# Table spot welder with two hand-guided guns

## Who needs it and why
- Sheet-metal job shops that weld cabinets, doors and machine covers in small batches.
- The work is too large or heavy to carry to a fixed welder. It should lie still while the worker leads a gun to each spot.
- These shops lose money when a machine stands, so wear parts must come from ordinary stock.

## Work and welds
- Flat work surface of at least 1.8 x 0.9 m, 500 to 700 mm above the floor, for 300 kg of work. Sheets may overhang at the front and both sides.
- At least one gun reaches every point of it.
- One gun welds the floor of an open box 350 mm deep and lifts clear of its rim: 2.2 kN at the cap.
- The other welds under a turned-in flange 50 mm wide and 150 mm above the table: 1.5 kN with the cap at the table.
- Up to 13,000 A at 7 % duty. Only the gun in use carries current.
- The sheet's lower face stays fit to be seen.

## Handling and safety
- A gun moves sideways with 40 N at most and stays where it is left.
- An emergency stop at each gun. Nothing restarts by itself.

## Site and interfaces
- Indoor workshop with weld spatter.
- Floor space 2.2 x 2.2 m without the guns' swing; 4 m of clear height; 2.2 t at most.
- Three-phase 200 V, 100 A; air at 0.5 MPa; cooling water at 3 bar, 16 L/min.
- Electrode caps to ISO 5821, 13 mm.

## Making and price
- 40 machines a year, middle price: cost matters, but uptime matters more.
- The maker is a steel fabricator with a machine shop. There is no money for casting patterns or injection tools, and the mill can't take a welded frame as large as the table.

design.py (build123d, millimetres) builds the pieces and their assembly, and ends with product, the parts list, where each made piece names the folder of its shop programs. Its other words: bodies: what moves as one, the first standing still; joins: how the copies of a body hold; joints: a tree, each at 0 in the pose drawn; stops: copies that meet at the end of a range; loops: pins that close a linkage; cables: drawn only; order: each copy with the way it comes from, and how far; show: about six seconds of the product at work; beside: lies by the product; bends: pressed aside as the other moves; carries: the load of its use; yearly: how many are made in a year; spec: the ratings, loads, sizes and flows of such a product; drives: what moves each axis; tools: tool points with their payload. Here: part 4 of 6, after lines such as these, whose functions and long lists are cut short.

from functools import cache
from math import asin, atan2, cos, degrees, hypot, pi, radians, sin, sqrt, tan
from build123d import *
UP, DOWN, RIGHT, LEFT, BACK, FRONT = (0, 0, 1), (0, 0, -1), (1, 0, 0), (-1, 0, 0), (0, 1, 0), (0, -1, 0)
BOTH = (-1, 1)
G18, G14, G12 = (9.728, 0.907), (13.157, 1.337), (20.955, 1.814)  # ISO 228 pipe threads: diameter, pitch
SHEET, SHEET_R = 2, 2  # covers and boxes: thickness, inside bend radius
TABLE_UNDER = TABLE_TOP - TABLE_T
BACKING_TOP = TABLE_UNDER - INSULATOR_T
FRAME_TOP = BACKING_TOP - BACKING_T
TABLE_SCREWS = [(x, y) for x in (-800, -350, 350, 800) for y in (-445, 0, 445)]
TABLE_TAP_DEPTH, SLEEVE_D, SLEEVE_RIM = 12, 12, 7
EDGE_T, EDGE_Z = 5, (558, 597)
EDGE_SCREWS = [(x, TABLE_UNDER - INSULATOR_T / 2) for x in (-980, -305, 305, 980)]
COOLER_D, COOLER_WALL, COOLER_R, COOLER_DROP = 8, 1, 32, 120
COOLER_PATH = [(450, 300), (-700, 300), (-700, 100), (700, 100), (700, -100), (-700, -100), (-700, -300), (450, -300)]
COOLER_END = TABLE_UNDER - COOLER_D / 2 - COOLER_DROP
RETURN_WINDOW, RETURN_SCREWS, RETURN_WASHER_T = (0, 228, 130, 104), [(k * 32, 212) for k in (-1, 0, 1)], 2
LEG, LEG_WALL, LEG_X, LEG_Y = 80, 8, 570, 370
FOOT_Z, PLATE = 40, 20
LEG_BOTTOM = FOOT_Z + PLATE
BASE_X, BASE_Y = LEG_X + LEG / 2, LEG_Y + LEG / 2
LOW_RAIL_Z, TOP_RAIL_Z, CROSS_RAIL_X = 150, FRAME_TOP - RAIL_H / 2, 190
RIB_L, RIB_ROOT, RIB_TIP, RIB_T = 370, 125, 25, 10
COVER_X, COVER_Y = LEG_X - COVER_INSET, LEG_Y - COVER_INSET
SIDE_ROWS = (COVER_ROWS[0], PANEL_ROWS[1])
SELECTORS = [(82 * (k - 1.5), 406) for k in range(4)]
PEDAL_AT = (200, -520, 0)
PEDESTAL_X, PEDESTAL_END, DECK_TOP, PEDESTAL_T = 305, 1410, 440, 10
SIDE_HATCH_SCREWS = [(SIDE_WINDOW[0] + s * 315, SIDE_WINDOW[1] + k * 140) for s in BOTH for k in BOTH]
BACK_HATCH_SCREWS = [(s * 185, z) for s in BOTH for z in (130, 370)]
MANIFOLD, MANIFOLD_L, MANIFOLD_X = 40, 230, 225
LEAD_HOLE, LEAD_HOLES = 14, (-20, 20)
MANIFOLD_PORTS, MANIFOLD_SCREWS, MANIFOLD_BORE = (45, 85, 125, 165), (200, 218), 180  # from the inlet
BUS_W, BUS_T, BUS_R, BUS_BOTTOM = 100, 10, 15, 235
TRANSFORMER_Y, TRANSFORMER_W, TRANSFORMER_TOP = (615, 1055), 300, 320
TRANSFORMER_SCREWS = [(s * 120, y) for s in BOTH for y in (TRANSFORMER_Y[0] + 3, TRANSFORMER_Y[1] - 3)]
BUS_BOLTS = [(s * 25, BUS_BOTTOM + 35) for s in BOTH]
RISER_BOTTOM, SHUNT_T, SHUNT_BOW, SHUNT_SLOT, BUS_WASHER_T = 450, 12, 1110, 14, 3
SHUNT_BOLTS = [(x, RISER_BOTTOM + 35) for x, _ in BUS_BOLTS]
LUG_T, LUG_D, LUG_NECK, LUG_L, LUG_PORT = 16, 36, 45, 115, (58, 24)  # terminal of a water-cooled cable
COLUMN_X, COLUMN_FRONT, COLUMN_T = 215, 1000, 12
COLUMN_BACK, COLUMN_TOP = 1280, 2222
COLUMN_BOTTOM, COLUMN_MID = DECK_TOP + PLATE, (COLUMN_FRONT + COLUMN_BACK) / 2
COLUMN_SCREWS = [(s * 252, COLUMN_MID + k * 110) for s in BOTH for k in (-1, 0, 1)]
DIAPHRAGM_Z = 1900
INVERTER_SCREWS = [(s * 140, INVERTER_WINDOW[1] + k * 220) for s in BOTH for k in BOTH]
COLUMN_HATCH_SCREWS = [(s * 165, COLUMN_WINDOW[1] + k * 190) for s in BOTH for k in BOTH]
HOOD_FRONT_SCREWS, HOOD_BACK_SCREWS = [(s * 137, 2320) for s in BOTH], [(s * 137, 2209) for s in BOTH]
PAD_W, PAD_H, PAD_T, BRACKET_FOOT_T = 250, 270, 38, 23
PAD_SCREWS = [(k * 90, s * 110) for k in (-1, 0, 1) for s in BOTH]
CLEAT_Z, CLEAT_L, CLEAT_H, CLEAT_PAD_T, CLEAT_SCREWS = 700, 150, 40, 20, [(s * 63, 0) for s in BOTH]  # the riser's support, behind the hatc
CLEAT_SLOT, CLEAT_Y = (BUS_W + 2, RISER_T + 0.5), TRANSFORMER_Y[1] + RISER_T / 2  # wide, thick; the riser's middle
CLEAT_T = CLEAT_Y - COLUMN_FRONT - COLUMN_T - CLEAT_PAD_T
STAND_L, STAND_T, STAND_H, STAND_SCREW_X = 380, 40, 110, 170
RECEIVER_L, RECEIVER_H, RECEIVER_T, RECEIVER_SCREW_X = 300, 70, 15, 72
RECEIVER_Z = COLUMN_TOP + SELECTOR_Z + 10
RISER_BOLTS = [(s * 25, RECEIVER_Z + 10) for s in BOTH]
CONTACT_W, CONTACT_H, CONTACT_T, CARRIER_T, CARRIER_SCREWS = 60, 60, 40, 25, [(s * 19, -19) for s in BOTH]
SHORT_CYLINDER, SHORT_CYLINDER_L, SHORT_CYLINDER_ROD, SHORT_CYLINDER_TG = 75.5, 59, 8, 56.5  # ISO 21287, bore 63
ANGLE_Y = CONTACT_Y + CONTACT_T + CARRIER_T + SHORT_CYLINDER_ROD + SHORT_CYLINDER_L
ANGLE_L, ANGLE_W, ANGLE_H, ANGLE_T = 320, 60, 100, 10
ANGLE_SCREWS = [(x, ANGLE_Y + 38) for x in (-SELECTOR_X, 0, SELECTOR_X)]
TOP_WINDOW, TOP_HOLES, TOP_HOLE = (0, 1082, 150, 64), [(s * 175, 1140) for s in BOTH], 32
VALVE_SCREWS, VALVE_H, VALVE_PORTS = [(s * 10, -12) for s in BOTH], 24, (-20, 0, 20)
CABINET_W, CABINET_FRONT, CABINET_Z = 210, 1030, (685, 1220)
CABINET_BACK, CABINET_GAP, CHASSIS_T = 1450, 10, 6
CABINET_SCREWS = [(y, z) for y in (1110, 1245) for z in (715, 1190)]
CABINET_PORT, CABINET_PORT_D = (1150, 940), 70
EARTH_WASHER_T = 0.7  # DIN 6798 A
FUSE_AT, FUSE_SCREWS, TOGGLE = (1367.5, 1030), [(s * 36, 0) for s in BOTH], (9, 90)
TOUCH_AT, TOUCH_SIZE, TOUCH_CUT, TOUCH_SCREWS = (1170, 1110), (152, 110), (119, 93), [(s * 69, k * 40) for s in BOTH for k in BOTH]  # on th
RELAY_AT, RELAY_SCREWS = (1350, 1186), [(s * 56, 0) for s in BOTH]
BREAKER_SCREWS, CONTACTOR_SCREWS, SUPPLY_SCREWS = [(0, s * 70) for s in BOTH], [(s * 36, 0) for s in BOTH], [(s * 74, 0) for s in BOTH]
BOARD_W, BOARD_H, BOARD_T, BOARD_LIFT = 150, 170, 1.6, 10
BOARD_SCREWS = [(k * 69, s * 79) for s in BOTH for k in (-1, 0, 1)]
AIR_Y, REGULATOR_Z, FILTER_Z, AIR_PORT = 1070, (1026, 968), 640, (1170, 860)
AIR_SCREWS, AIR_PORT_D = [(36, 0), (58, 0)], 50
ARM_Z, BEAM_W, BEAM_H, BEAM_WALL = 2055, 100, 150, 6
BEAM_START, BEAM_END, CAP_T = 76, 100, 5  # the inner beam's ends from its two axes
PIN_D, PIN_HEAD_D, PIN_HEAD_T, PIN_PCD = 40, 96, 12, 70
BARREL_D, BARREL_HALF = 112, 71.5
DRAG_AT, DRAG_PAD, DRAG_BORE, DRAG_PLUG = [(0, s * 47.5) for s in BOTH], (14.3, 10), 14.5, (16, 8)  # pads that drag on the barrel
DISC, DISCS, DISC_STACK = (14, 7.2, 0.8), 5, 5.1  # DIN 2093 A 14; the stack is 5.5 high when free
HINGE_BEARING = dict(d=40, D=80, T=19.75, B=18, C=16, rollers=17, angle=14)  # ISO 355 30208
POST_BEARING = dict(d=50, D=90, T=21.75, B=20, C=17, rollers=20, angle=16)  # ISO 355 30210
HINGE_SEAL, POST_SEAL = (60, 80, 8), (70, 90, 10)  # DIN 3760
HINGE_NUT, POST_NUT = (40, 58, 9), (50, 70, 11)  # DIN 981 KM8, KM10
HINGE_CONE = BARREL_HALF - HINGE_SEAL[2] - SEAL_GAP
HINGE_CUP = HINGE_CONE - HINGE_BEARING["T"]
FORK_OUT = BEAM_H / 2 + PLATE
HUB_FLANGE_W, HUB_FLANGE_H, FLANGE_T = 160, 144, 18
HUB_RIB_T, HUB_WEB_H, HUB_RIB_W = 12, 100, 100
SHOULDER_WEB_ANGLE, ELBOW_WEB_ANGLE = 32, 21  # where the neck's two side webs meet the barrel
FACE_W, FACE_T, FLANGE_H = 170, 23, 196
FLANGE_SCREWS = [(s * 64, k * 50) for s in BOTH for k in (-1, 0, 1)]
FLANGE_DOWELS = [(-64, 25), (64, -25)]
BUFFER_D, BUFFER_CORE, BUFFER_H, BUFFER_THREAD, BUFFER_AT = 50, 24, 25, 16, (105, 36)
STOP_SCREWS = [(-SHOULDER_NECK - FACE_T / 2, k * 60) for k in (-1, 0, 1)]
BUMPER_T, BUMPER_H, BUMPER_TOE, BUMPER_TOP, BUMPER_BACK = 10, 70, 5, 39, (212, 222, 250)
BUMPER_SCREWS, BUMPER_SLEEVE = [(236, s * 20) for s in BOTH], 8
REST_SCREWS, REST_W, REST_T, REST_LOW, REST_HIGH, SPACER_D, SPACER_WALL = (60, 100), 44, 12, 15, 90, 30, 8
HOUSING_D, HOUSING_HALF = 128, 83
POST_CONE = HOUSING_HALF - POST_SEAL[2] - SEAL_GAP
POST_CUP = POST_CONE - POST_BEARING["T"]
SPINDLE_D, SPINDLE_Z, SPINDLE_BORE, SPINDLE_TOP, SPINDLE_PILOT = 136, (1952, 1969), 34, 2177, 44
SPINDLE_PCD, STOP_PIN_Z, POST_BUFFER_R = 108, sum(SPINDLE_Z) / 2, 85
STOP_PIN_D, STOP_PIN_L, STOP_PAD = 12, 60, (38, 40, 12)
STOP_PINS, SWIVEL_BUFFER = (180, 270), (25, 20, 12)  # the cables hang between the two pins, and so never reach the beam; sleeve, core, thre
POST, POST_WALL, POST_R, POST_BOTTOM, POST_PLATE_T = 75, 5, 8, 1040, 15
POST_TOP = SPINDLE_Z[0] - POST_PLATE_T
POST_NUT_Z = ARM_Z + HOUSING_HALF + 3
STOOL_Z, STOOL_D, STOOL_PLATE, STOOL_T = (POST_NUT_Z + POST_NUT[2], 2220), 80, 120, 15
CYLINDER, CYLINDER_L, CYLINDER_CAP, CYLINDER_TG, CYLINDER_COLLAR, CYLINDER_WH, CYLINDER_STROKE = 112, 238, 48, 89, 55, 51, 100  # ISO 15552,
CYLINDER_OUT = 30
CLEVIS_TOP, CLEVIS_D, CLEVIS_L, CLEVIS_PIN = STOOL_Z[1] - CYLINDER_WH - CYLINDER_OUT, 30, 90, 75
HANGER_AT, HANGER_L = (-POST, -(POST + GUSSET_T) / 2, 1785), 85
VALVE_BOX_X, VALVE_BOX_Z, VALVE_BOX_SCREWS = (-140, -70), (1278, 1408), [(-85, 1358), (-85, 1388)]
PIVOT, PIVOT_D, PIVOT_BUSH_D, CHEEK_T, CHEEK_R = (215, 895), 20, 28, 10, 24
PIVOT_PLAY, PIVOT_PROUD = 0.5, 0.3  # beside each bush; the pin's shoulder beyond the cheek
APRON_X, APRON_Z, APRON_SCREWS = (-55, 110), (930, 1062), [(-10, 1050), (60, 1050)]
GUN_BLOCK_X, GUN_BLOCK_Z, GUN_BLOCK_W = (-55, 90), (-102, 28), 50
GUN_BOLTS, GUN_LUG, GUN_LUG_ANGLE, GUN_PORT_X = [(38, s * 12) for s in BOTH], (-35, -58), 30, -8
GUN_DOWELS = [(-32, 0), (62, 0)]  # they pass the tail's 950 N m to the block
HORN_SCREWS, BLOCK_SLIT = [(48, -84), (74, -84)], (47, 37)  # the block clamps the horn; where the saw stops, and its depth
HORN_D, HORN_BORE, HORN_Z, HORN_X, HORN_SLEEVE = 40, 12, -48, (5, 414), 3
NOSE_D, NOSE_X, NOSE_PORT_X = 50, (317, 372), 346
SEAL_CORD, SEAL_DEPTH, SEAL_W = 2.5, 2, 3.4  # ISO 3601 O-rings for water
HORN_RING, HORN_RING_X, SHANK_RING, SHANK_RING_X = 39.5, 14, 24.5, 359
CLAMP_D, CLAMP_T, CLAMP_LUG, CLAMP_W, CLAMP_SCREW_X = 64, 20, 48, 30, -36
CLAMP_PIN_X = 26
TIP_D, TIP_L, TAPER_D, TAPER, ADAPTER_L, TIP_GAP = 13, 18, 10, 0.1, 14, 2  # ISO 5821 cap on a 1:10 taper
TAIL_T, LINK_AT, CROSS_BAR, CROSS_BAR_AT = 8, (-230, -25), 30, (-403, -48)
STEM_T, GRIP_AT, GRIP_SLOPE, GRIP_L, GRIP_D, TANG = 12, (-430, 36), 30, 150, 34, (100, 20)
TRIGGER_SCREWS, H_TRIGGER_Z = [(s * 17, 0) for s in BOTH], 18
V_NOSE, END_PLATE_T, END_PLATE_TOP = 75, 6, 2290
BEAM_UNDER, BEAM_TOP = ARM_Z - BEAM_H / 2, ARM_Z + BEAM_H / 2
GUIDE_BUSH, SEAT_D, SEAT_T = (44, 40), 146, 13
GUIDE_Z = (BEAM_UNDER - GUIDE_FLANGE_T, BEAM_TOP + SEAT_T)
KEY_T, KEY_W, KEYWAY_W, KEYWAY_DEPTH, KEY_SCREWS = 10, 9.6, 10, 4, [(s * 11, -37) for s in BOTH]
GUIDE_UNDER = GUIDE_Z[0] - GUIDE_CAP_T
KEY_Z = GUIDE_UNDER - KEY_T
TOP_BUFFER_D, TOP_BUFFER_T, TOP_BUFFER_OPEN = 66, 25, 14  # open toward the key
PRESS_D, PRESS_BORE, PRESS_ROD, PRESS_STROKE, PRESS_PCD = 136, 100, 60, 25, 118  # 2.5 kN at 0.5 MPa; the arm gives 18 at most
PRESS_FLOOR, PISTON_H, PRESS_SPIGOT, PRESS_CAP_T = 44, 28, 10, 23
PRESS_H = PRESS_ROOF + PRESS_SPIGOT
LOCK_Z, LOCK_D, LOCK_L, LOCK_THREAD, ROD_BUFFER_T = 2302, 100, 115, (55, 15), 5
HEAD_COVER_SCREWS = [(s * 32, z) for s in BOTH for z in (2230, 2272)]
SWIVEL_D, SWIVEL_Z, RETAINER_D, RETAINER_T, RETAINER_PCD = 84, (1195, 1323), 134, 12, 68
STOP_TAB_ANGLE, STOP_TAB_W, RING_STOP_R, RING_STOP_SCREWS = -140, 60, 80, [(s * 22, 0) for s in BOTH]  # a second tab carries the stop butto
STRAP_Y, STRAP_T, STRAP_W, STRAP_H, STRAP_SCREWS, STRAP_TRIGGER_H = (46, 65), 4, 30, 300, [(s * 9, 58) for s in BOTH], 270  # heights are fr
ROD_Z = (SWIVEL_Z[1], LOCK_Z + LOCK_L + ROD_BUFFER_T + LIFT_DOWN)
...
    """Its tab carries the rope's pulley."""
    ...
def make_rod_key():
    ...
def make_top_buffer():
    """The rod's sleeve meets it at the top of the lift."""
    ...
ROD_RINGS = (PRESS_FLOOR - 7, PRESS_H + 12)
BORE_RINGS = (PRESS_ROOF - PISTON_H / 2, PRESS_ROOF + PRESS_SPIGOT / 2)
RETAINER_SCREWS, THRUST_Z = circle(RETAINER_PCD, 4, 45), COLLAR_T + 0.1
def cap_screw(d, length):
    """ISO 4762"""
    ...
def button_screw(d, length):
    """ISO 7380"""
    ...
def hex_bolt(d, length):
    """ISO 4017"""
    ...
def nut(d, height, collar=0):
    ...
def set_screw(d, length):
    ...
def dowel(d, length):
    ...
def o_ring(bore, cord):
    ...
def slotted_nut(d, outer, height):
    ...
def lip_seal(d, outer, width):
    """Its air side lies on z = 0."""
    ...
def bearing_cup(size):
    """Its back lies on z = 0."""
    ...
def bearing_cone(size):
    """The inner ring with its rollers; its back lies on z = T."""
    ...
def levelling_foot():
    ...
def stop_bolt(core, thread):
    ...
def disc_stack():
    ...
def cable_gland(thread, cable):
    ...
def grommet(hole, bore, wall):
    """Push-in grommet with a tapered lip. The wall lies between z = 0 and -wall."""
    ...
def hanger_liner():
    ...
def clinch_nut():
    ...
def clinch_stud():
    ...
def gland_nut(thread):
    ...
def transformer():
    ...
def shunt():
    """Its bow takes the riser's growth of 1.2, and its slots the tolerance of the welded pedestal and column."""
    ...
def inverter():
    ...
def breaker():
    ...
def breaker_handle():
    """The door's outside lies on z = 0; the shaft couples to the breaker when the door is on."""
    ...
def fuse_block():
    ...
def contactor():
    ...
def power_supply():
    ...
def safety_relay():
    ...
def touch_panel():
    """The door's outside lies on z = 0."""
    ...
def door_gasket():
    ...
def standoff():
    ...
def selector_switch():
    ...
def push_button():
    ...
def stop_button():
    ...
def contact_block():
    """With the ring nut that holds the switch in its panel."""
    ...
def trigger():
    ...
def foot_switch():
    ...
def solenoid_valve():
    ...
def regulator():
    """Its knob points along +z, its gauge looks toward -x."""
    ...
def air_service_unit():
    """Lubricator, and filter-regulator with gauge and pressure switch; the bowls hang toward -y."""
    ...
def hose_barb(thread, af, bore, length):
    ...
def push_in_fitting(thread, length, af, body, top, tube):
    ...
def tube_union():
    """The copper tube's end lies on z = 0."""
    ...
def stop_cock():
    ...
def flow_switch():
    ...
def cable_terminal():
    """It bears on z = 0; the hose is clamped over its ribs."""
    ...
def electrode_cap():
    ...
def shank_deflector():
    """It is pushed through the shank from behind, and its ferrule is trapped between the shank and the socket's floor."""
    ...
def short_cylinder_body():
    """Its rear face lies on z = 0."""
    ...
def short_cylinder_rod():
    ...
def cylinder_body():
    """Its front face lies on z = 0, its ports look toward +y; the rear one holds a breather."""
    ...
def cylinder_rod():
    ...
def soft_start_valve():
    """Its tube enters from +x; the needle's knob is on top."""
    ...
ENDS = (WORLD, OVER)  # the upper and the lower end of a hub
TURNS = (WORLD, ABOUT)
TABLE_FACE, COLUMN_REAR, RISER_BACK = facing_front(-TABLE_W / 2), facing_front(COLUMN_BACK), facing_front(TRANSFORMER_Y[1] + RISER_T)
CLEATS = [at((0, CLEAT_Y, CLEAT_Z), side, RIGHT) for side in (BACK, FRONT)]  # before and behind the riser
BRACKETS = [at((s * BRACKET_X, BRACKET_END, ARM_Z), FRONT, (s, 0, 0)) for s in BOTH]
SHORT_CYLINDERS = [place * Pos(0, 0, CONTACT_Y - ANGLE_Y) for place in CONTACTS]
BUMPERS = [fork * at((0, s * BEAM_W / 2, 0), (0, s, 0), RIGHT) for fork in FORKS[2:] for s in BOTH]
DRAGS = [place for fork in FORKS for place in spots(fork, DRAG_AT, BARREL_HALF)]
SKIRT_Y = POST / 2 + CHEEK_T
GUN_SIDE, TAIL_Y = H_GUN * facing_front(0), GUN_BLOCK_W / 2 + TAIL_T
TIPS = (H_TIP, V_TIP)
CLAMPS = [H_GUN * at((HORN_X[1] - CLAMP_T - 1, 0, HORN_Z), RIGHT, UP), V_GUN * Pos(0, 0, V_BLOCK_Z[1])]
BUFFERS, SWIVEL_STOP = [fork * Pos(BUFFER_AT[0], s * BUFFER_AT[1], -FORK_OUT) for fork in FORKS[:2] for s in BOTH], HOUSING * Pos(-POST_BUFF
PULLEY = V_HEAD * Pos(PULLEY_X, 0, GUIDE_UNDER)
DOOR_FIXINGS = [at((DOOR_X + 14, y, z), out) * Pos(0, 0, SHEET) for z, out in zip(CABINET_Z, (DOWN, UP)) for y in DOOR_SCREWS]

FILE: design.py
LID_FIXINGS = [SWITCH_FACE * at((s * SWITCH_BOX[0] / 2, 0, 14 - SWITCH_BOX[2]), (s, 0, 0)) for s in BOTH]
BUMPER_FIXINGS = [place for pad in BUMPERS for place in spots(pad, BUMPER_SCREWS, BUMPER_T)]

PLACES = {
    "Leg": [Pos(x, y, LEG_BOTTOM) * Rot(0, 0, a) for (x, y), a in zip(FEET, (180, 90, 270, 0))],
    "Foot plate": spots(WORLD, FEET[:4], FOOT_Z),
    "Long rail": [at((0, s * LEG_Y, z), RIGHT, BACK) for s in BOTH for z in (LOW_RAIL_Z, TOP_RAIL_Z)],
    "Short rail": [at((x, 0, z), FRONT, RIGHT) for x, z in [(s * LEG_X, z) for s in BOTH for z in (LOW_RAIL_Z, TOP_RAIL_Z)] + [(s * CROSS_RAIL_X, TOP_RAIL_Z) for s in BOTH]],
    "Table rib": [turn * facing_front(s * LEG_Y + RIB_T / 2) * Pos(BASE_X, FRAME_TOP) for turn, s in ((ABOUT, 1), (ABOUT, -1), (WORLD, -1), (WORLD, 1))],
    "Backing plate": [Pos(0, 0, FRAME_TOP)],
    "Pedestal side": [facing_right(-PEDESTAL_X - PEDESTAL_T), facing_right(PEDESTAL_X)],
    "Pedestal floor": [Pos(0, 0, FOOT_Z)],
    "Pedestal deck": [Pos(0, 0, DECK_TOP - PLATE)],
    "Pedestal back": [facing_front(PEDESTAL_END + PEDESTAL_T)],
    "Lifting bar": [facing_front(COLUMN_FRONT - 8) * Pos(0, DECK_TOP)],
    "Levelling foot": spots(WORLD, FEET),
    "Foot nut": spots(WORLD, FEET, FOOT_Z, DOWN),
    "Insulating sheet": [Pos(0, 0, BACKING_TOP)],
    "Table plate": [Pos(0, 0, TABLE_UNDER)],
    "Cooling tube": [Pos(0, 0, TABLE_UNDER - COOLER_D / 2)],
    "Tube union": spots(WORLD, (COOLER_PATH[0], COOLER_PATH[-1]), COOLER_END),
    "Table sleeve": spots(WORLD, TABLE_SCREWS, FRAME_TOP),
    "Edge strip": [TABLE_FACE],
    "Front cover": [BASE_FACE],
    "Switch panel": [BASE_FACE],
    "Legend plate": [*spots(BASE_FACE, SELECTORS, SHEET), SWITCH_FACE * Pos(-SWITCH_PITCH / 2, 0, 0) * ABOUT],
    "Side cover": [turn * facing_right(BASE_X) for turn in TURNS],
    "Rear cover": [facing_front(BASE_Y + SHEET), ABOUT * BASE_FACE],
    "Side hatch": [facing_right(-PEDESTAL_X - PEDESTAL_T - SHEET), facing_right(PEDESTAL_X + PEDESTAL_T)],
    "Back hatch": [facing_front(PEDESTAL_END + PEDESTAL_T + SHEET)],
    "Manifold": MANIFOLDS,
    "Inlet nipple": [MANIFOLDS[0] * OVER],
    "Outlet nipple": [MANIFOLDS[1] * OVER],
    "Stop cock": COCKS,
    "Flow switch": FLOW_SWITCHES,
    "Water fitting": FITTINGS,
    "Transformer": [WORLD],
    "Return bar": [WORLD],
    "Riser bar": [RISER_BACK],
    "Riser cleat": CLEATS,
    "Cleat washer": spots(CLEATS[0], CLEAT_SCREWS, CLEAT_T),
    "Shunt": [WORLD],
    "Bus washer": [*spots(facing_front(TRANSFORMER_Y[0] - BUS_T), BUS_BOLTS), *spots(facing_front(TRANSFORMER_Y[1] + SHUNT_T), BUS_BOLTS, 0, DOWN), *spots(RISER_BACK, SHUNT_BOLTS, -SHUNT_T, DOWN), *spots(RISER_BACK, RISER_BOLTS, 0, DOWN)],
    "Return washer": spots(WORLD, RETURN_SCREWS, TABLE_UNDER - BUS_T, DOWN),
    "Foot switch": [Pos(*PEDAL_AT)],
    "Column foot": [Pos(0, 0, DECK_TOP)],
    "Column front": [facing_front(COLUMN_FRONT + COLUMN_T)],
    "Cleat pad": [facing_front(CLEAT_Y - CLEAT_T) * Pos(0, CLEAT_Z)],
    "Column back": [COLUMN_REAR],
    "Column left": [facing_right(-COLUMN_X)],
    "Column right": [facing_right(COLUMN_X - COLUMN_T)],
    "Diaphragm": [Pos(0, 0, DIAPHRAGM_Z)],
    "Column top": [Pos(0, 0, COLUMN_TOP - COLUMN_T)],
    "Column grommet": spots(WORLD, TOP_HOLES, COLUMN_TOP),
    "Air port grommet": [at((COLUMN_X, *AIR_PORT), RIGHT)],
    "Shoulder pad": PADS,
    "Column hatch": [facing_front(COLUMN_BACK + SHEET)],
    "Inverter": [WORLD],
    "Hood": [WORLD],
    "Receiver stand": [Pos(0, COLUMN_FRONT, COLUMN_TOP)],
    "Stand washer": spots(WORLD, [(s * STAND_SCREW_X, COLUMN_FRONT + STAND_T - 14) for s in BOTH], COLUMN_TOP + STAND_H),
    "Receiver": [facing_front(COLUMN_FRONT + STAND_T + RECEIVER_T) * Pos(0, RECEIVER_Z)],
    "Selector contact": CONTACTS,
    "Contact carrier": [place * Pos(0, 0, -CONTACT_T) for place in CONTACTS],
    "Carrier washer": [place * Pos(0, 0, -CONTACT_T - 15) for place in CONTACTS],
    "Selector cylinder": SHORT_CYLINDERS,
    "Selector cylinder rod": SHORT_CYLINDERS,
    "Cylinder angle": [Pos(0, ANGLE_Y, COLUMN_TOP)],
    "Solenoid valve": VALVES,
    "Cable terminal": LUGS,
    "Cabinet": [Pos(-COLUMN_X, 0, 0)],
    "Cabinet floor": [Pos(-COLUMN_X, 0, CABINET_Z[0])],
    "Cabinet roof": [Pos(-COLUMN_X, 0, CABINET_Z[1] - SHEET)],
    "Cabinet door": [Pos(DOOR_X, 0, 0)],
    "Door gasket": [Pos(DOOR_X, 0, 0)],
    "Touch panel": [TOUCH_PANEL],
    "Clinch nut": [*(place * Pos(0, 0, -2 * SHEET) * OVER for place in DOOR_FIXINGS + LID_FIXINGS), *spots(TOUCH_PANEL, TOUCH_SCREWS, -SHEET, DOWN), *spots(POST_TRIGGER, TRIGGER_SCREWS, -SHEET, DOWN)],
    "Earth stud": EARTH_STUDS,
    "Earth washer": [*EARTH_SCREWS, *(place * Pos(0, 0, SHEET) for place in EARTH_STUDS)],
    "Earth nut": [place * Pos(0, 0, SHEET + EARTH_WASHER_T) for place in EARTH_STUDS],
    "Breaker handle": [at((DOOR_X, *HANDLE_AT), LEFT, FRONT)],
    "Handle nut": [at((DOOR_X + SHEET, *HANDLE_AT), RIGHT)],
    "Cabinet grommet": [at((-COLUMN_X - SHEET, *CABINET_PORT), LEFT)],
    "Chassis grommet": [at((CHASSIS_X, *CABINET_PORT), LEFT)],
    "Mains gland": GLANDS[:1],
    "Mains gland nut": [GLANDS[0] * Pos(0, 0, -SHEET) * OVER],
    "Pedal gland": GLANDS[1:],
    "Pedal gland nut": [GLANDS[1] * Pos(0, 0, -SHEET) * OVER],
    "Button plate": [BUTTON_FACE],
    "Chassis plate": [facing_right(CHASSIS_X)],
    "Chassis spacer": spots(facing_right(CHASSIS_X), CABINET_SCREWS, CHASSIS_T),
    "Breaker": [BREAKER],
    "Contactor": [CONTACTOR],
    "Fuse block": [FUSES],
    "Power supply": [SUPPLY],
    "Safety relay": [RELAY],
    "Standoff": spots(BOARD, BOARD_SCREWS),
    "Timer board": [BOARD * Pos(0, 0, BOARD_LIFT)],
    "Selector switch": SELECTOR_PLACES,
    "Push button": BUTTON_PLACES,
    "Stop button": [STOP_BUTTON],
    "Contact block": CONTACT_BLOCKS[:-1],
    "Stop contacts": CONTACT_BLOCKS[-1:],
    "Regulator": AIR_UNITS[:2],
    "Air service unit": AIR_UNITS[2:],
    "Bracket foot": [pad * Pos(0, 0, PAD_T) for pad in PADS],
    "Long bracket": BRACKETS[:1],
    "Short bracket": BRACKETS[1:],
    "Bracket cap": [place * OVER for place in BRACKETS],
    "Bracket face": [place * Pos(0, 0, -FACE_T) for place in FLANGES[:2]],
    "Swing stop": [hub * Pos(0, 0, -FLANGE_H / 2 - PLATE) for hub in HUBS[:2]],
    "Hub barrel": HUBS,
    "Hub flange": FLANGES[:2],
    "Elbow flange": FLANGES[2:],
    "Shoulder rib": [hub * end * Pos(0, 0, HUB_WEB_H / 2) for hub in HUBS[:2] for end in ENDS],
    "Elbow rib": [hub * end * Pos(0, 0, HUB_WEB_H / 2) for hub in HUBS[2:] for end in ENDS],
    "Shoulder web": [hub * end * Pos(0, BARREL_D / 2 * sin(radians(SHOULDER_WEB_ANGLE))) for hub in HUBS[:2] for end in ENDS],
    "Elbow web": [hub * end * Pos(0, BARREL_D / 2 * sin(radians(ELBOW_WEB_ANGLE))) for hub in HUBS[2:] for end in ENDS],
    "Flange dowel": [place for face in FLANGES for place in spots(face, FLANGE_DOWELS, -17)],

    "Hinge cup": [hub * end * Pos(0, 0, HINGE_CUP) for hub in HUBS for end in ENDS],
    "Hinge cone": [hub * end * Pos(0, 0, HINGE_CUP) for hub in HUBS for end in ENDS],
    "Hinge seal": [hub * end * Pos(0, 0, BARREL_HALF) * OVER for hub in HUBS for end in ENDS],
    "Drag pad": DRAGS,
    "Drag spring": [place * Pos(0, 0, DRAG_PAD[1]) for place in DRAGS],
    "Drag plug": [place * Pos(0, 0, DRAG_PAD[1] + DISC_STACK + DRAG_PLUG[1]) for place in DRAGS],
    "Hinge spacer": [fork * Pos(0, 0, -BEAM_H / 2) for fork in FORKS],
    "Hinge sleeve": [fork * Pos(0, 0, HINGE_CONE) for fork in FORKS],
    "Hinge tube": FORKS,
    "Hinge pin": FORKS,
    "Hinge nut": [fork * Pos(0, 0, FORK_OUT + 1) for fork in FORKS],
    "Upper fork": [fork * Pos(0, 0, BEAM_H / 2) for fork in FORKS],
    "Lower fork": [fork * Pos(0, 0, -FORK_OUT) for fork in FORKS],
    "Inner beam": [H_INNER, V_INNER],
    "Beam cap": [fork * facing_right(x) for fork, x in zip(FORKS, (BEAM_START, BEAM_START, BEAM_END, BEAM_END))],
    "Elbow bumper": BUMPERS,
    "Bumper sleeve": [place * Pos(0, 0, -BUMPER_T) for place in BUMPER_FIXINGS],
    "Stop bolt": BUFFERS,
    "Stop buffer": [place * OVER for place in BUFFERS],
    "Swivel stop": [SWIVEL_STOP],
    "Swivel buffer": [SWIVEL_STOP * OVER],
    "Cable cross": [FORKS[0] * Pos(0, 0, FORK_OUT + REST_HIGH)],
    "Cable rest": [fork * Pos(0, 0, FORK_OUT + REST_LOW) for fork in FORKS[2:]],
    "Long spacer": [FORKS[0] * Pos(x, 0, FORK_OUT) for x in REST_SCREWS],
    "Short spacer": [fork * Pos(x, 0, FORK_OUT) for fork in FORKS[2:] for x in REST_SCREWS],
    "Link flange": [place * Pos(0, 0, -FLANGE_T) for place in FLANGES[2:]],
    "H beam": [H_OUTER],
    "Stop pad": [HOUSING * Pos(-POST_BUFFER_R, 0, BEAM_WALL - BEAM_H / 2)],
    "Post housing": [HOUSING],
    "Post cup": [HOUSING * end * Pos(0, 0, POST_CUP) for end in ENDS],
    "Post cone": [HOUSING * end * Pos(0, 0, POST_CUP) for end in ENDS],
    "Post seal": [HOUSING * end * Pos(0, 0, HOUSING_HALF) * OVER for end in ENDS],
    "Post bearing tube": [HOUSING],
    "Post spindle": [H_POST],
    "Post spacer": [HOUSING * Pos(0, 0, POST_CONE)],
    "Post nut": [H_POST * Pos(0, 0, POST_NUT_Z)],
    "Stop pin": [H_POST * Rot(0, 0, angle) * at(((SPINDLE_D - STOP_PIN_L) / 2, 0, STOP_PIN_Z), RIGHT) for angle in STOP_PINS],
    "Stool nut": [H_POST],
    "Stool plate": [H_POST * Pos(0, 0, STOOL_Z[1] - STOOL_T)],
    "Gun cylinder": [H_CYLINDER],
    "Gun cylinder rod": [H_CYLINDER * Pos(0, 0, CYLINDER_OUT)],
    "Soft-start valve": [SOFT_START],
    "Clevis": [H_POST * Pos(0, 0, CLEVIS_TOP)],
    "Clevis pin": [H_POST * at((0, -14, CLEVIS_TOP - CLEVIS_PIN), BACK)],
    "Pull link": [H_LINK],
    "Link bush": [H_GUN * at((LINK_AT[0], 0, LINK_AT[1]), side) for side in (FRONT, BACK)],
    "Link pin": spots(GUN_SIDE, [LINK_AT], TAIL_Y),
    "Link washer": spots(GUN_SIDE, [LINK_AT], -TAIL_Y - PIVOT_PROUD, DOWN),
    "Link nut": spots(GUN_SIDE, [LINK_AT], -TAIL_Y - PIVOT_PROUD - 2.5, DOWN),
    "Post tube": [H_POST],
    "Post plate": [H_POST * Pos(0, 0, POST_TOP)],
    "Long gusset": [H_POST * Rot(0, 0, a) * facing_front(0) * Pos(POST / 2, POST_TOP) for a in (0, 180)],
    "Short gusset": [H_POST * Rot(0, 0, a) * facing_front(0) * Pos(POST / 2, POST_TOP) for a in (90, 270)],
    "Cable hanger": [H_POST * Pos(*HANGER_AT)],
    "Hanger liner": [H_POST * Pos(*HANGER_AT)],
    "Post cheek": [H_POST * facing_front(y) for y in (-POST / 2, SKIRT_Y)],
    "Apron": [H_POST * facing_front(y) for y in (-SKIRT_Y, SKIRT_Y + SHEET)],
    "Apron strip": [place for y in (-SKIRT_Y - SHEET, SKIRT_Y + 2 * SHEET) for place in spots(H_POST * facing_front(y), APRON_SCREWS)],
    "Box bracket": [H_POST],
    "Valve box": [H_POST],
    "Pivot pin": spots(H_POST * facing_front(-SKIRT_Y), [PIVOT]),
    "Pivot washer": spots(H_POST * facing_front(SKIRT_Y), [PIVOT], -PIVOT_PROUD, DOWN),
    "Pivot nut": spots(H_POST * facing_front(SKIRT_Y), [PIVOT], -PIVOT_PROUD - 3, DOWN),
    "Pivot bush": [H_GUN * at((0, 0, 0), side) for side in (FRONT, BACK)],
    "Gun block": [H_GUN],
    "Gun dowel": spots(GUN_SIDE, GUN_DOWELS, 0.5 - TAIL_Y),
    "Gun nut": spots(GUN_SIDE, GUN_BOLTS, -TAIL_Y, DOWN),
    "Horn": [H_HORN],
    "Horn ring": [H_HORN * Pos(0, 0, HORN_RING_X)],
    "Horn sleeve": [H_GUN * at((GUN_BLOCK_X[1] + 2, 0, HORN_Z), RIGHT)],
    "Shank ring": [H_HORN * Pos(0, 0, SHANK_RING_X)],
    "Clamp collar": CLAMPS,
    "Shank": [H_SHANK],
    "Shank deflector": [H_SHANK],
    "Tip adapter": list(TIPS),
    "Electrode cap": [tip * Pos(0, 0, -ADAPTER_L - TIP_GAP) for tip in TIPS],
    "Tail plate": [H_GUN * facing_front(y) for y in (-GUN_BLOCK_W / 2, TAIL_Y)],
    "Tail bar": [GUN_SIDE * Pos(*CROSS_BAR_AT)],
    "Grip stem": [GUN_SIDE],
    "Grip": [H_GRIP],
    "Trigger": [H_TRIGGER, V_TRIGGER, POST_TRIGGER, STRAP_TRIGGER],
    "V beam": [V_OUTER],
    "End plate": [V_HEAD * facing_right(V_NOSE)],
    "Cable lug": [V_LINK * facing_front(CABLE_LUG_Y + CABLE_LUG[2]) * Pos(CABLE_LUG_X, BEAM_TOP)],
    "Guide sleeve": [V_HEAD],
    "Guide flange": [V_HEAD * Pos(0, 0, GUIDE_Z[0])],
    "Cylinder seat": [V_HEAD * Pos(0, 0, BEAM_TOP)],
    "Guide bush": [V_HEAD * Pos(0, 0, z) for z in (GUIDE_Z[0], GUIDE_Z[1] + 2 - GUIDE_BUSH[1])],
    "Guide cap": [V_HEAD * Pos(0, 0, GUIDE_UNDER)],
    "Top buffer": [V_HEAD * Pos(0, 0, GUIDE_UNDER - TOP_BUFFER_T)],
    "Rod key": [V_HEAD * Pos(0, 0, KEY_Z)],
    "Key washer": spots(V_HEAD, KEY_SCREWS, KEY_Z, DOWN),
    "Press barrel": [V_PRESS],
    "Press cap": [V_PRESS],
    "Press piston": [V_PRESS],
    "Rod ring": [V_PRESS * Pos(0, 0, z) for z in ROD_RINGS],
    "Bore ring": [V_PRESS * Pos(0, 0, z) for z in BORE_RINGS],
    "Air fitting": [V_PRESS * at((-PRESS_D / 2, 0, z), LEFT) for z in PRESS_PORTS],
    "Rod lock": [V_HEAD * Pos(0, 0, LOCK_Z)],
    "Rod lock collet": [V_HEAD * Pos(0, 0, LOCK_Z + 35)],
    "Rod buffer": [V_HEAD * Pos(0, 0, LOCK_Z + LOCK_L)],
    "Guide pin": [V_PRESS * Pos(0, PRESS_PCD / 2, PRESS_H + PRESS_CAP_T - 14)],
    "Head cover": [V_HEAD],
    "Mast": [V_LINK * Pos(MAST_X, 0, BEAM_TOP)],
    "Mast gusset": [V_LINK * at((MAST_X + MAST / 2, 0, BEAM_TOP), BACK, RIGHT)],
    "Jib": [V_LINK * facing_front(0)],
    "Balancer": [V_LINK * Pos(BALANCER_AT[0], 0, BALANCER_AT[1])],
    "Rope pulley": [PULLEY],
    "Switch hanger": [SWITCH_HANGER],
    "Switch box": [SWITCH_FACE],
    "Switch box lid": [SWITCH_FACE * Pos(0, 0, -SWITCH_BOX[2])],
    "Box grommet": [SWITCH_FACE * at((u, SWITCH_BOX[1] / 2, 14 - SWITCH_BOX[2]), BACK) for u in LEAD_HOLES],
    "Gun rod": [V_HEAD],
    "Rod sleeve": [V_HEAD * Pos(0, 0, ROD_Z[0])],
    "Return tube": [V_HEAD * Pos(0, 0, RETURN_TUBE_Z[0])],
    "Rod head": [V_HEAD * Pos(0, 0, ROD_Z[1])],
    "Swivel housing": [SWIVEL],
    "Retainer": [V_HEAD * Pos(0, 0, SWIVEL_Z[0] - RETAINER_T)],
    "Retainer washer": spots(V_HEAD, RETAINER_SCREWS, SWIVEL_Z[0] - RETAINER_T, DOWN),
    "Thrust bush": [SWIVEL],
    "Swivel bush": [SWIVEL * Pos(0, 0, UPPER_BUSH_Z[0])],
    "Contact band": [SWIVEL * Pos(0, 0, z) for z in BAND_Z],
    "Ring stop": [RING_STOP],
    "Trigger strap": [SWIVEL],
    "Gun holder": [V_GUN],
    "Swivel ring": [SWIVEL * Pos(0, 0, SWIVEL_RING_Z)],
    "Electrode block": [V_GUN * Pos(0, 0, V_BLOCK_Z[0])],
    "Block plug": [V_GUN * at((V_BLOCK_X[1], 0, V_BLOCK_Z[0] + z), RIGHT) for z in (SUPPLY_Z, RETURN_Z)],
    "Block deflector": [V_TIP],
    "Collar pin": [CLAMPS[1] * Pos(CLAMP_PIN_X, 0, -12)],
    "Ring hub": [V_GUN * Pos(0, 0, RING_HUB_Z)],
    "Spider": [V_GUN * Pos(0, 0, RING_Z)],
    "Ring handle": [V_GUN * Pos(0, 0, RING_Z) * Rot(0, 0, a) for a in (30, 210)],
}

# Screws: standard, diameter, length, places. Socket screws are of class 12.9, bolts in the welding circuit of non-magnetic stainless steel.
# All threads on arms and guns get a medium threadlocker, and those that hold water or air an anaerobic sealant.
CAP, BUTTON, HEX, SET = "ISO4762", "ISO7380", "ISO4017", "ISO4026"
SCREWS = {
    "Table screw": (CAP, 8, 45, spots(WORLD, TABLE_SCREWS, FRAME_TOP - SLEEVE_RIM, DOWN)),
    "Edge screw": (CAP, 5, 20, spots(TABLE_FACE, EDGE_SCREWS, EDGE_T)),
    "Cover screw": (BUTTON, 6, 10, [
        *spots(BASE_FACE, FRONT_SCREWS + PANEL_SCREWS, SHEET),
        *(place for turn in TURNS for place in spots(turn * facing_right(BASE_X), SIDE_SCREWS, SHEET)),
        *spots(ABOUT * BASE_FACE, [(s * COVER_X, z) for s in BOTH for z in SIDE_ROWS], SHEET)]),
    "Hatch screw": (BUTTON, 6, 10, [
        *spots(PLACES["Side hatch"][0], SIDE_HATCH_SCREWS, 0, DOWN), *spots(PLACES["Side hatch"][1], SIDE_HATCH_SCREWS, SHEET),
        *spots(PLACES["Back hatch"][0], BACK_HATCH_SCREWS, 0, DOWN), *spots(COLUMN_REAR, COLUMN_HATCH_SCREWS + HOOD_BACK_SCREWS, -SHEET, DOWN)]),
    "Hood screw": (BUTTON, 6, 16, spots(facing_front(COLUMN_FRONT), HOOD_FRONT_SCREWS, SHEET)),
    "Manifold screw": (CAP, 8, 55, [place * at((0, MANIFOLD / 2, z), BACK) for place in MANIFOLDS for z in MANIFOLD_SCREWS]),
    "Transformer screw": (CAP, 12, 25, spots(WORLD, TRANSFORMER_SCREWS, LEG_BOTTOM + 10)),
    "Bus bolt": (HEX, 12, 30, [place * Pos(0, 0, BUS_WASHER_T) for place in PLACES["Bus washer"][:2]]),
    "Riser bolt": (HEX, 12, 35, [place * Pos(0, 0, BUS_WASHER_T) for place in PLACES["Bus washer"][2:6]]),
    "Receiver bolt": (HEX, 12, 35, [place * Pos(0, 0, BUS_WASHER_T) for place in PLACES["Bus washer"][6:]]),
    "Cleat screw": (CAP, 8, 80, [place * Pos(0, 0, 1.6) for place in PLACES["Cleat washer"]]),
    "Return bolt": (HEX, 8, 20, [place * Pos(0, 0, RETURN_WASHER_T) for place in PLACES["Return washer"]]),
    "Column bolt": (HEX, 16, 40, spots(WORLD, COLUMN_SCREWS, COLUMN_BOTTOM)),
    "Inverter screw": (CAP, 8, 16, spots(COLUMN_REAR, INVERTER_SCREWS, -4, DOWN)),
    "Stand screw": (CAP, 10, 130, [place * Pos(0, 0, 2) for place in PLACES["Stand washer"]]),
    "Receiver screw": (CAP, 8, 35, spots(PLACES["Receiver"][0], [(s * RECEIVER_SCREW_X, 0) for s in BOTH], 0, DOWN)),
    "Carrier screw": (CAP, 10, 25, [place * Pos(0, 0, 2) for place in PLACES["Carrier washer"]]),
    "Contact screw": (CAP, 6, 50, [place for contact in CONTACTS for place in spots(contact, CARRIER_SCREWS, -8)]),
    "Selector cylinder screw": (CAP, 8, 25, [place for body in SHORT_CYLINDERS for place in spots(body, square(SHORT_CYLINDER_TG), -ANGLE_T, DOWN)]),
    "Angle screw": (CAP, 10, 20, spots(WORLD, ANGLE_SCREWS, COLUMN_TOP + ANGLE_T)),
    "Valve screw": (CAP, 4, 30, [place for valve in VALVES for place in spots(valve, VALVE_SCREWS, VALVE_H)]),
    "Terminal bolt": (HEX, 12, 30, [lug * Pos(0, 0, LUG_T) for lug in LUGS]),
    "Chassis screw": (CAP, 8, 30, spots(facing_right(CHASSIS_X), CABINET_SCREWS, 0, DOWN)),
    "Earth screw": (CAP, 6, 10, [place * Pos(0, 0, EARTH_WASHER_T) for place in EARTH_SCREWS]),
    "Unit screw": (CAP, 4, 12, [*spots(BREAKER, BREAKER_SCREWS, 8), *spots(CONTACTOR, CONTACTOR_SCREWS, 8), *spots(FUSES, FUSE_SCREWS, 8), *spots(SUPPLY, SUPPLY_SCREWS, 8), *spots(RELAY, RELAY_SCREWS, 8)]),
    "Board screw": (CAP, 3, 6, spots(BOARD, BOARD_SCREWS, BOARD_LIFT + BOARD_T)),
    "Door screw": (BUTTON, 4, 8, DOOR_FIXINGS),
    "Panel screw": (BUTTON, 4, 10, spots(TOUCH_PANEL, TOUCH_SCREWS, 4)),
    "Air unit screw": (CAP, 6, 12, [place for unit in AIR_UNITS for place in spots(unit, AIR_SCREWS, 4)]),
    "Bracket screw": (CAP, 16, 55, [place for pad in PADS for place in spots(pad, PAD_SCREWS, PAD_T + BRACKET_FOOT_T)]),
    "Stop screw": (CAP, 10, 40, [place for stop in PLACES["Swing stop"] for place in spots(stop, STOP_SCREWS, 0, DOWN)]),
    "Flange screw": (CAP, 12, 35, [place for face, out in zip(FLANGES, (1, 1, -1, -1)) for place in spots(face, FLANGE_SCREWS, out * FLANGE_T, (0, 0, out))]),
    "Pin bolt": (HEX, 10, 30, [place for fork in FORKS for place in spots(fork, circle(PIN_PCD, 4), -FORK_OUT - PIN_HEAD_T, DOWN)]),
    "Bumper screw": (BUTTON, 6, 16, BUMPER_FIXINGS),
    "Cross screw": (CAP, 10, 120, spots(PLACES["Cable cross"][0], [(x, 0) for x in REST_SCREWS], REST_T)),
    "Rest screw": (CAP, 10, 45, [place for rest in PLACES["Cable rest"] for place in spots(rest, [(x, 0) for x in REST_SCREWS], REST_T)]),
    "Spindle screw": (CAP, 8, 30, spots(H_POST, SPINDLE_SCREWS, POST_TOP, DOWN)),
    "Stool screw": (CAP, 10, 30, spots(H_POST, square(CYLINDER_TG), STOOL_Z[1] - STOOL_T, DOWN)),
    "Apron screw": (BUTTON, 5, 12, [place for turn, y in ((UP, -1), (DOWN, 1)) for place in spots(H_POST * facing_front(y * (SKIRT_Y + 2 * SHEET)), APRON_SCREWS, 0, turn)]),
    "Valve box screw": (BUTTON, 4, 6, [H_POST * at((x, s * (POST / 2 + SHEET), z), (0, s, 0)) for s in BOTH for x, z in VALVE_BOX_SCREWS]),
    "Horn screw": (CAP, 10, 45, spots(GUN_SIDE, HORN_SCREWS, GUN_BLOCK_W / 2)),
    "Collar screw": (CAP, 8, 30, [collar * at((CLAMP_SCREW_X, -CLAMP_W / 2, CLAMP_T / 2), FRONT) for collar in CLAMPS]),
    "Gun bolt": (CAP, 10, 80, spots(GUN_SIDE, GUN_BOLTS, TAIL_Y)),
    "Grip screw": (CAP, 5, 16, [H_GRIP * at((0, STEM_T / 2 + 5, GRIP_SCREW), BACK)]),
    "Trigger screw": (CAP, 4, 12, [*(place for unit in PLACES["Trigger"] for place in spots(unit, TRIGGER_SCREWS, 4)), *spots(RING_STOP, RING_STOP_SCREWS, 4), *spots(SWIVEL, STRAP_SCREWS, STRAP_T)]),
    "Guide screw": (CAP, 8, 20, spots(V_HEAD, GUIDE_SCREWS, GUIDE_UNDER, DOWN)),
    "Key screw": (CAP, 6, 20, [place * Pos(0, 0, 1.6) for place in PLACES["Key washer"]]),
    "Press screw": (CAP, 8, 140, spots(V_PRESS, PRESS_SCREWS, PRESS_H + PRESS_CAP_T)),
    "Head cover screw": (BUTTON, 6, 10, spots(PLACES["End plate"][0], HEAD_COVER_SCREWS, END_PLATE_T + SHEET)),
    "Balancer bolt": (HEX, 10, 20, [V_LINK * at((BALANCER_AT[0], JIB_T / 2 + 8, BALANCER_EYE), BACK)]),
    "Hanger screw": (CAP, 6, 10, [*spots(PULLEY, PULLEY_SCREWS, -4, DOWN), *spots(SWITCH_HANGER, SWITCH_HANGER_SCREWS, -SWITCH_HANGER_T, DOWN)]),
    "Lid screw": (BUTTON, 4, 8, LID_FIXINGS),
    "Retainer screw": (BUTTON, 6, 25, [place * Pos(0, 0, 1.6) for place in PLACES["Retainer washer"]]),
    "Hub screw": (SET, 8, 10, [V_GUN * at((x * 30, y * 30, RING_HUB_SCREW_Z), (x, y, 0)) for x, y, _ in (LEFT, BACK)]),
}
PLACES |= {name: places for name, (*_, places) in SCREWS.items()}


def placed(name, piece):
    return [place * piece for place in PLACES[name]]


def screws(name):
    standard, d, length, _ = SCREWS[name]
    return placed(name, {CAP: cap_screw, BUTTON: button_screw, HEX: hex_bolt, SET: set_screw}[standard](d, length))


if __name__ == "__main__":
    assembly = Compound(children=[
        *placed("Leg", make_leg()),  # Leg
        *placed("Foot plate", make_foot_plate()),  # Foot plate
        *placed("Long rail", make_long_rail()),  # Long rail
        *placed("Short rail", make_short_rail()),  # Short rail
        *placed("Table rib", make_table_rib()),  # Table rib
        *placed("Backing plate", make_backing_plate()),  # Backing plate
        *placed("Pedestal side", make_pedestal_side()),  # Pedestal side
        *placed("Pedestal floor", make_pedestal_floor()),  # Pedestal floor
        *placed("Pedestal deck", make_pedestal_deck()),  # Pedestal deck
        *placed("Pedestal back", make_pedestal_back()),  # Pedestal back
        *placed("Lifting bar", make_lifting_bar()),  # Lifting bar
        *placed("Levelling foot", levelling_foot()),  # Levelling foot
        *placed("Foot nut", nut(20, 10)),  # Foot nut
        *placed("Insulating sheet", make_insulating_sheet()),  # Insulating sheet
        *placed("Table plate", make_table_plate()),  # Table plate
        *placed("Cooling tube", make_cooling_tube()),  # Cooling tube
        *placed("Tube union", tube_union()),  # Tube union
        *placed("Table sleeve", make_table_sleeve()),  # Table sleeve
        *placed("Edge strip", make_edge_strip()),  # Edge strip
        *placed("Front cover", make_front_cover()),  # Front cover
        *placed("Switch panel", make_switch_panel()),  # Switch panel
        *placed("Legend plate", make_legend_plate()),  # Legend plate
        *placed("Side cover", make_side_cover()),  # Side cover
        *placed("Rear cover", make_rear_cover()),  # Rear cover
        *placed("Side hatch", make_side_hatch()),  # Side hatch
        *placed("Back hatch", make_back_hatch()),  # Back hatch
        *placed("Manifold", make_manifold()),  # Manifold
        *placed("Inlet nipple", hose_barb(G12[0], 27, 13, 13)),  # Inlet nipple
        *placed("Outlet nipple", hose_barb(G12[0], 27, 13, 13)),  # Outlet nipple
        *placed("Stop cock", stop_cock()),  # Stop cock
        *placed("Flow switch", flow_switch()),  # Flow switch
        *placed("Water fitting", push_in_fitting(G14[0], 7, 17, 16.8, 24, 10)),  # Water fitting
        *placed("Transformer", transformer()),  # Transformer
        *placed("Return bar", make_return_bar()),  # Return bar
        *placed("Riser bar", make_riser_bar()),  # Riser bar
        *placed("Riser cleat", make_riser_cleat()),  # Riser cleat
        *placed("Cleat washer", ring(16, 8.4, 1.6)),  # Cleat washer
        *placed("Shunt", shunt()),  # Shunt
        *placed("Bus washer", ring(29, 13, BUS_WASHER_T)),  # Bus washer
        *placed("Return washer", ring(18, 8.4, RETURN_WASHER_T)),  # Return washer
        *placed("Foot switch", foot_switch()),  # Foot switch
        *placed("Column foot", make_column_foot()),  # Column foot
        *placed("Column front", make_column_front()),  # Column front
        *placed("Cleat pad", make_cleat_pad()),  # Cleat pad
        *placed("Column back", make_column_back()),  # Column back
        *placed("Column left", make_column_left()),  # Column left
        *placed("Column right", make_column_right()),  # Column right
        *placed("Diaphragm", make_diaphragm()),  # Diaphragm
        *placed("Column top", make_column_top()),  # Column top
        *placed("Column grommet", grommet(TOP_HOLE, 28, COLUMN_T)),  # Column grommet
        *placed("Air port grommet", grommet(AIR_PORT_D, 44, COLUMN_T)),  # Air port grommet
        *placed("Shoulder pad", make_shoulder_pad()),  # Shoulder pad
        *placed("Column hatch", make_column_hatch()),  # Column hatch
        *placed("Inverter", inverter()),  # Inverter
        *placed("Hood", make_hood()),  # Hood
        *placed("Receiver stand", make_receiver_stand()),  # Receiver stand
        *placed("Stand washer", ring(20, 10.5, 2)),  # Stand washer
        *placed("Receiver", make_receiver()),  # Receiver
        *placed("Selector contact", make_selector_contact()),  # Selector contact
        *placed("Contact carrier", make_contact_carrier()),  # Contact carrier
        *placed("Carrier washer", ring(20, 10.5, 2)),  # Carrier washer
        *placed("Selector cylinder", short_cylinder_body()),  # Selector cylinder
        *placed("Selector cylinder rod", short_cylinder_rod()),  # Selector cylinder rod
        *placed("Cylinder angle", make_cylinder_angle()),  # Cylinder angle
        *placed("Solenoid valve", solenoid_valve()),  # Solenoid valve
        *placed("Cable terminal", cable_terminal()),  # Cable terminal
        *placed("Cabinet", make_cabinet()),  # Cabinet
        *placed("Cabinet floor", make_cabinet_floor()),  # Cabinet floor
        *placed("Cabinet roof", make_cabinet_roof()),  # Cabinet roof
        *placed("Cabinet door", make_cabinet_door()),  # Cabinet door
        *placed("Door gasket", door_gasket()),  # Door gasket
        *placed("Touch panel", touch_panel()),  # Touch panel
        *placed("Clinch nut", clinch_nut()),  # Clinch nut
        *placed("Earth stud", clinch_stud()),  # Earth stud
        *placed("Earth washer", ring(11, 6.4, EARTH_WASHER_T)),  # Earth washer

        *placed("Earth nut", nut(6, 5.2)),  # Earth nut
        *placed("Breaker handle", breaker_handle()),  # Breaker handle
        *placed("Handle nut", gland_nut(22)),  # Handle nut
        *placed("Cabinet grommet", grommet(CABINET_PORT_D, 64, COLUMN_T + SHEET)),  # Cabinet grommet
        *placed("Chassis grommet", grommet(CABINET_PORT_D, 64, CHASSIS_T)),  # Chassis grommet
        *placed("Mains gland", cable_gland(40, 30)),  # Mains gland
        *placed("Mains gland nut", gland_nut(40)),  # Mains gland nut
        *placed("Pedal gland", cable_gland(16, 8)),  # Pedal gland
        *placed("Pedal gland nut", gland_nut(16)),  # Pedal gland nut
        *placed("Button plate", make_button_plate()),  # Button plate
        *placed("Chassis plate", make_chassis_plate()),  # Chassis plate
        *placed("Chassis spacer", ring(16, 8.4, CABINET_GAP)),  # Chassis spacer
        *placed("Breaker", breaker()),  # Breaker
        *placed("Contactor", contactor()),  # Contactor
        *placed("Fuse block", fuse_block()),  # Fuse block
        *placed("Power supply", power_supply()),  # Power supply
        *placed("Safety relay", safety_relay()),  # Safety relay
        *placed("Standoff", standoff()),  # Standoff
        *placed("Timer board", make_timer_board()),  # Timer board
        *placed("Selector switch", selector_switch()),  # Selector switch
        *placed("Push button", push_button()),  # Push button
        *placed("Stop button", stop_button()),  # Stop button
        *placed("Contact block", contact_block()),  # Contact block
        *placed("Stop contacts", contact_block()),  # Stop contacts
        *placed("Regulator", regulator()),  # Regulator
        *placed("Air service unit", air_service_unit()),  # Air service unit
        *placed("Bracket foot", make_bracket_foot()),  # Bracket foot
        *placed("Long bracket", make_long_bracket()),  # Long bracket
        *placed("Short bracket", make_short_bracket()),  # Short bracket
        *placed("Bracket cap", make_bracket_cap()),  # Bracket cap
        *placed("Bracket face", make_bracket_face()),  # Bracket face
        *placed("Swing stop", make_swing_stop()),  # Swing stop
        *placed("Hub barrel", make_hub_barrel()),  # Hub barrel
        *placed("Hub flange", make_hub_flange()),  # Hub flange
        *placed("Elbow flange", make_elbow_flange()),  # Elbow flange
        *placed("Shoulder rib", make_shoulder_rib()),  # Shoulder rib
        *placed("Elbow rib", make_elbow_rib()),  # Elbow rib
        *placed("Shoulder web", make_shoulder_web()),  # Shoulder web
        *placed("Elbow web", make_elbow_web()),  # Elbow web
        *placed("Flange dowel", dowel(8, 30)),  # Flange dowel
        *placed("Hinge cup", bearing_cup(HINGE_BEARING)),  # Hinge cup
        *placed("Hinge cone", bearing_cone(HINGE_BEARING)),  # Hinge cone
        *placed("Hinge seal", lip_seal(*HINGE_SEAL)),  # Hinge seal
        *placed("Drag pad", make_drag_pad()),  # Drag pad
        *placed("Drag spring", disc_stack()),  # Drag spring
        *placed("Drag plug", set_screw(*DRAG_PLUG)),  # Drag plug
        *placed("Hinge spacer", make_hinge_spacer()),  # Hinge spacer
        *placed("Hinge sleeve", make_hinge_sleeve()),  # Hinge sleeve
        *placed("Hinge tube", make_hinge_tube()),  # Hinge tube
        *placed("Hinge pin", make_hinge_pin()),  # Hinge pin
        *placed("Hinge nut", slotted_nut(*HINGE_NUT)),  # Hinge nut
        *placed("Upper fork", make_upper_fork()),  # Upper fork
        *placed("Lower fork", make_lower_fork()),  # Lower fork
        *placed("Inner beam", make_inner_beam()),  # Inner beam
        *placed("Beam cap", make_beam_cap()),  # Beam cap
        *placed("Elbow bumper", make_elbow_bumper()),  # Elbow bumper
        *placed("Bumper sleeve", ring(BUMPER_SLEEVE, 6.2, BUMPER_T)),  # Bumper sleeve
        *placed("Stop bolt", stop_bolt(BUFFER_CORE, BUFFER_THREAD)),  # Stop bolt
        *placed("Stop buffer", ring(BUFFER_D, BUFFER_CORE, BUFFER_H - 1)),  # Stop buffer
        *placed("Swivel stop", stop_bolt(*SWIVEL_BUFFER[1:])),  # Swivel stop
        *placed("Swivel buffer", ring(*SWIVEL_BUFFER[:2], BUFFER_H - 1)),  # Swivel buffer
        *placed("Cable cross", make_cable_cross()),  # Cable cross
        *placed("Cable rest", make_cable_rest()),  # Cable rest
        *placed("Long spacer", make_long_spacer()),  # Long spacer
        *placed("Short spacer", make_short_spacer()),  # Short spacer
        *placed("Link flange", make_link_flange()),  # Link flange
        *placed("H beam", make_h_beam()),  # H beam
        *placed("Stop pad", make_stop_pad()),  # Stop pad
        *placed("Post housing", make_post_housing()),  # Post housing
        *placed("Post cup", bearing_cup(POST_BEARING)),  # Post cup
        *placed("Post cone", bearing_cone(POST_BEARING)),  # Post cone
        *placed("Post seal", lip_seal(*POST_SEAL)),  # Post seal
        *placed("Post bearing tube", make_post_bearing_tube()),  # Post bearing tube
        *placed("Post spindle", make_post_spindle()),  # Post spindle
        *placed("Post spacer", make_post_spacer()),  # Post spacer
        *placed("Post nut", slotted_nut(*POST_NUT)),  # Post nut
        *placed("Stop pin", dowel(STOP_PIN_D - 0.02, STOP_PIN_L)),  # Stop pin
        *placed("Stool nut", make_stool_nut()),  # Stool nut
        *placed("Stool plate", make_stool_plate()),  # Stool plate
        *placed("Gun cylinder", cylinder_body()),  # Gun cylinder
        *placed("Gun cylinder rod", cylinder_rod()),  # Gun cylinder rod
        *placed("Soft-start valve", soft_start_valve()),  # Soft-start valve
        *placed("Clevis", make_clevis()),  # Clevis
        *placed("Clevis pin", dowel(10, 28)),  # Clevis pin
        *placed("Pull link", make_pull_link()),  # Pull link
        *placed("Link bush", make_link_bush()),  # Link bush
        *placed("Link pin", make_link_pin()),  # Link pin
        *placed("Link washer", ring(24, 13, 2.5)),  # Link washer
        *placed("Link nut", nut(12, 6)),  # Link nut
        *placed("Post tube", make_post_tube()),  # Post tube
        *placed("Post plate", make_post_plate()),  # Post plate
        *placed("Long gusset", make_long_gusset()),  # Long gusset
        *placed("Short gusset", make_short_gusset()),  # Short gusset
        *placed("Cable hanger", make_cable_hanger()),  # Cable hanger
        *placed("Hanger liner", hanger_liner()),  # Hanger liner
        *placed("Post cheek", make_post_cheek()),  # Post cheek
        *placed("Apron", make_apron()),  # Apron
        *placed("Apron strip", make_apron_strip()),  # Apron strip
        *placed("Box bracket", make_box_bracket()),  # Box bracket
        *placed("Valve box", make_valve_box()),  # Valve box
        *placed("Pivot pin", make_pivot_pin()),  # Pivot pin
        *placed("Pivot washer", ring(30, 17, 3)),  # Pivot washer
        *placed("Pivot nut", nut(16, 14.8, 4.8)),  # Pivot nut
        *placed("Pivot bush", make_pivot_bush()),  # Pivot bush
        *placed("Gun block", make_gun_block()),  # Gun block
        *placed("Gun dowel", dowel(10, 65)),  # Gun dowel
        *placed("Gun nut", nut(10, 8.4, 3)),  # Gun nut
        *placed("Horn", make_horn()),  # Horn
        *placed("Horn ring", o_ring(HORN_RING, SEAL_CORD)),  # Horn ring
        *placed("Horn sleeve", ring(HORN_D + 2 * HORN_SLEEVE, HORN_D - 1, NOSE_X[0] - GUN_BLOCK_X[1] - 4)),  # Horn sleeve
        *placed("Shank ring", o_ring(SHANK_RING, SEAL_CORD)),  # Shank ring
        *placed("Clamp collar", make_clamp_collar()),  # Clamp collar
        *placed("Shank", make_shank()),  # Shank
        *placed("Shank deflector", shank_deflector()),  # Shank deflector
        *placed("Tip adapter", make_tip_adapter()),  # Tip adapter
        *placed("Electrode cap", electrode_cap()),  # Electrode cap
        *placed("Tail plate", make_tail_plate()),  # Tail plate
        *placed("Tail bar", make_tail_bar()),  # Tail bar
        *placed("Grip stem", make_grip_stem()),  # Grip stem
        *placed("Grip", make_grip()),  # Grip
        *placed("Trigger", trigger()),  # Trigger
        *placed("V beam", make_v_beam()),  # V beam
        *placed("End plate", make_end_plate()),  # End plate
        *placed("Cable lug", make_cable_lug()),  # Cable lug
        *placed("Guide sleeve", make_guide_sleeve()),  # Guide sleeve
        *placed("Guide flange", make_guide_flange()),  # Guide flange
        *placed("Cylinder seat", make_cylinder_seat()),  # Cylinder seat
        *placed("Guide bush", make_guide_bush()),  # Guide bush
        *placed("Guide cap", make_guide_cap()),  # Guide cap
        *placed("Top buffer", make_top_buffer()),  # Top buffer
        *placed("Rod key", make_rod_key()),  # Rod key
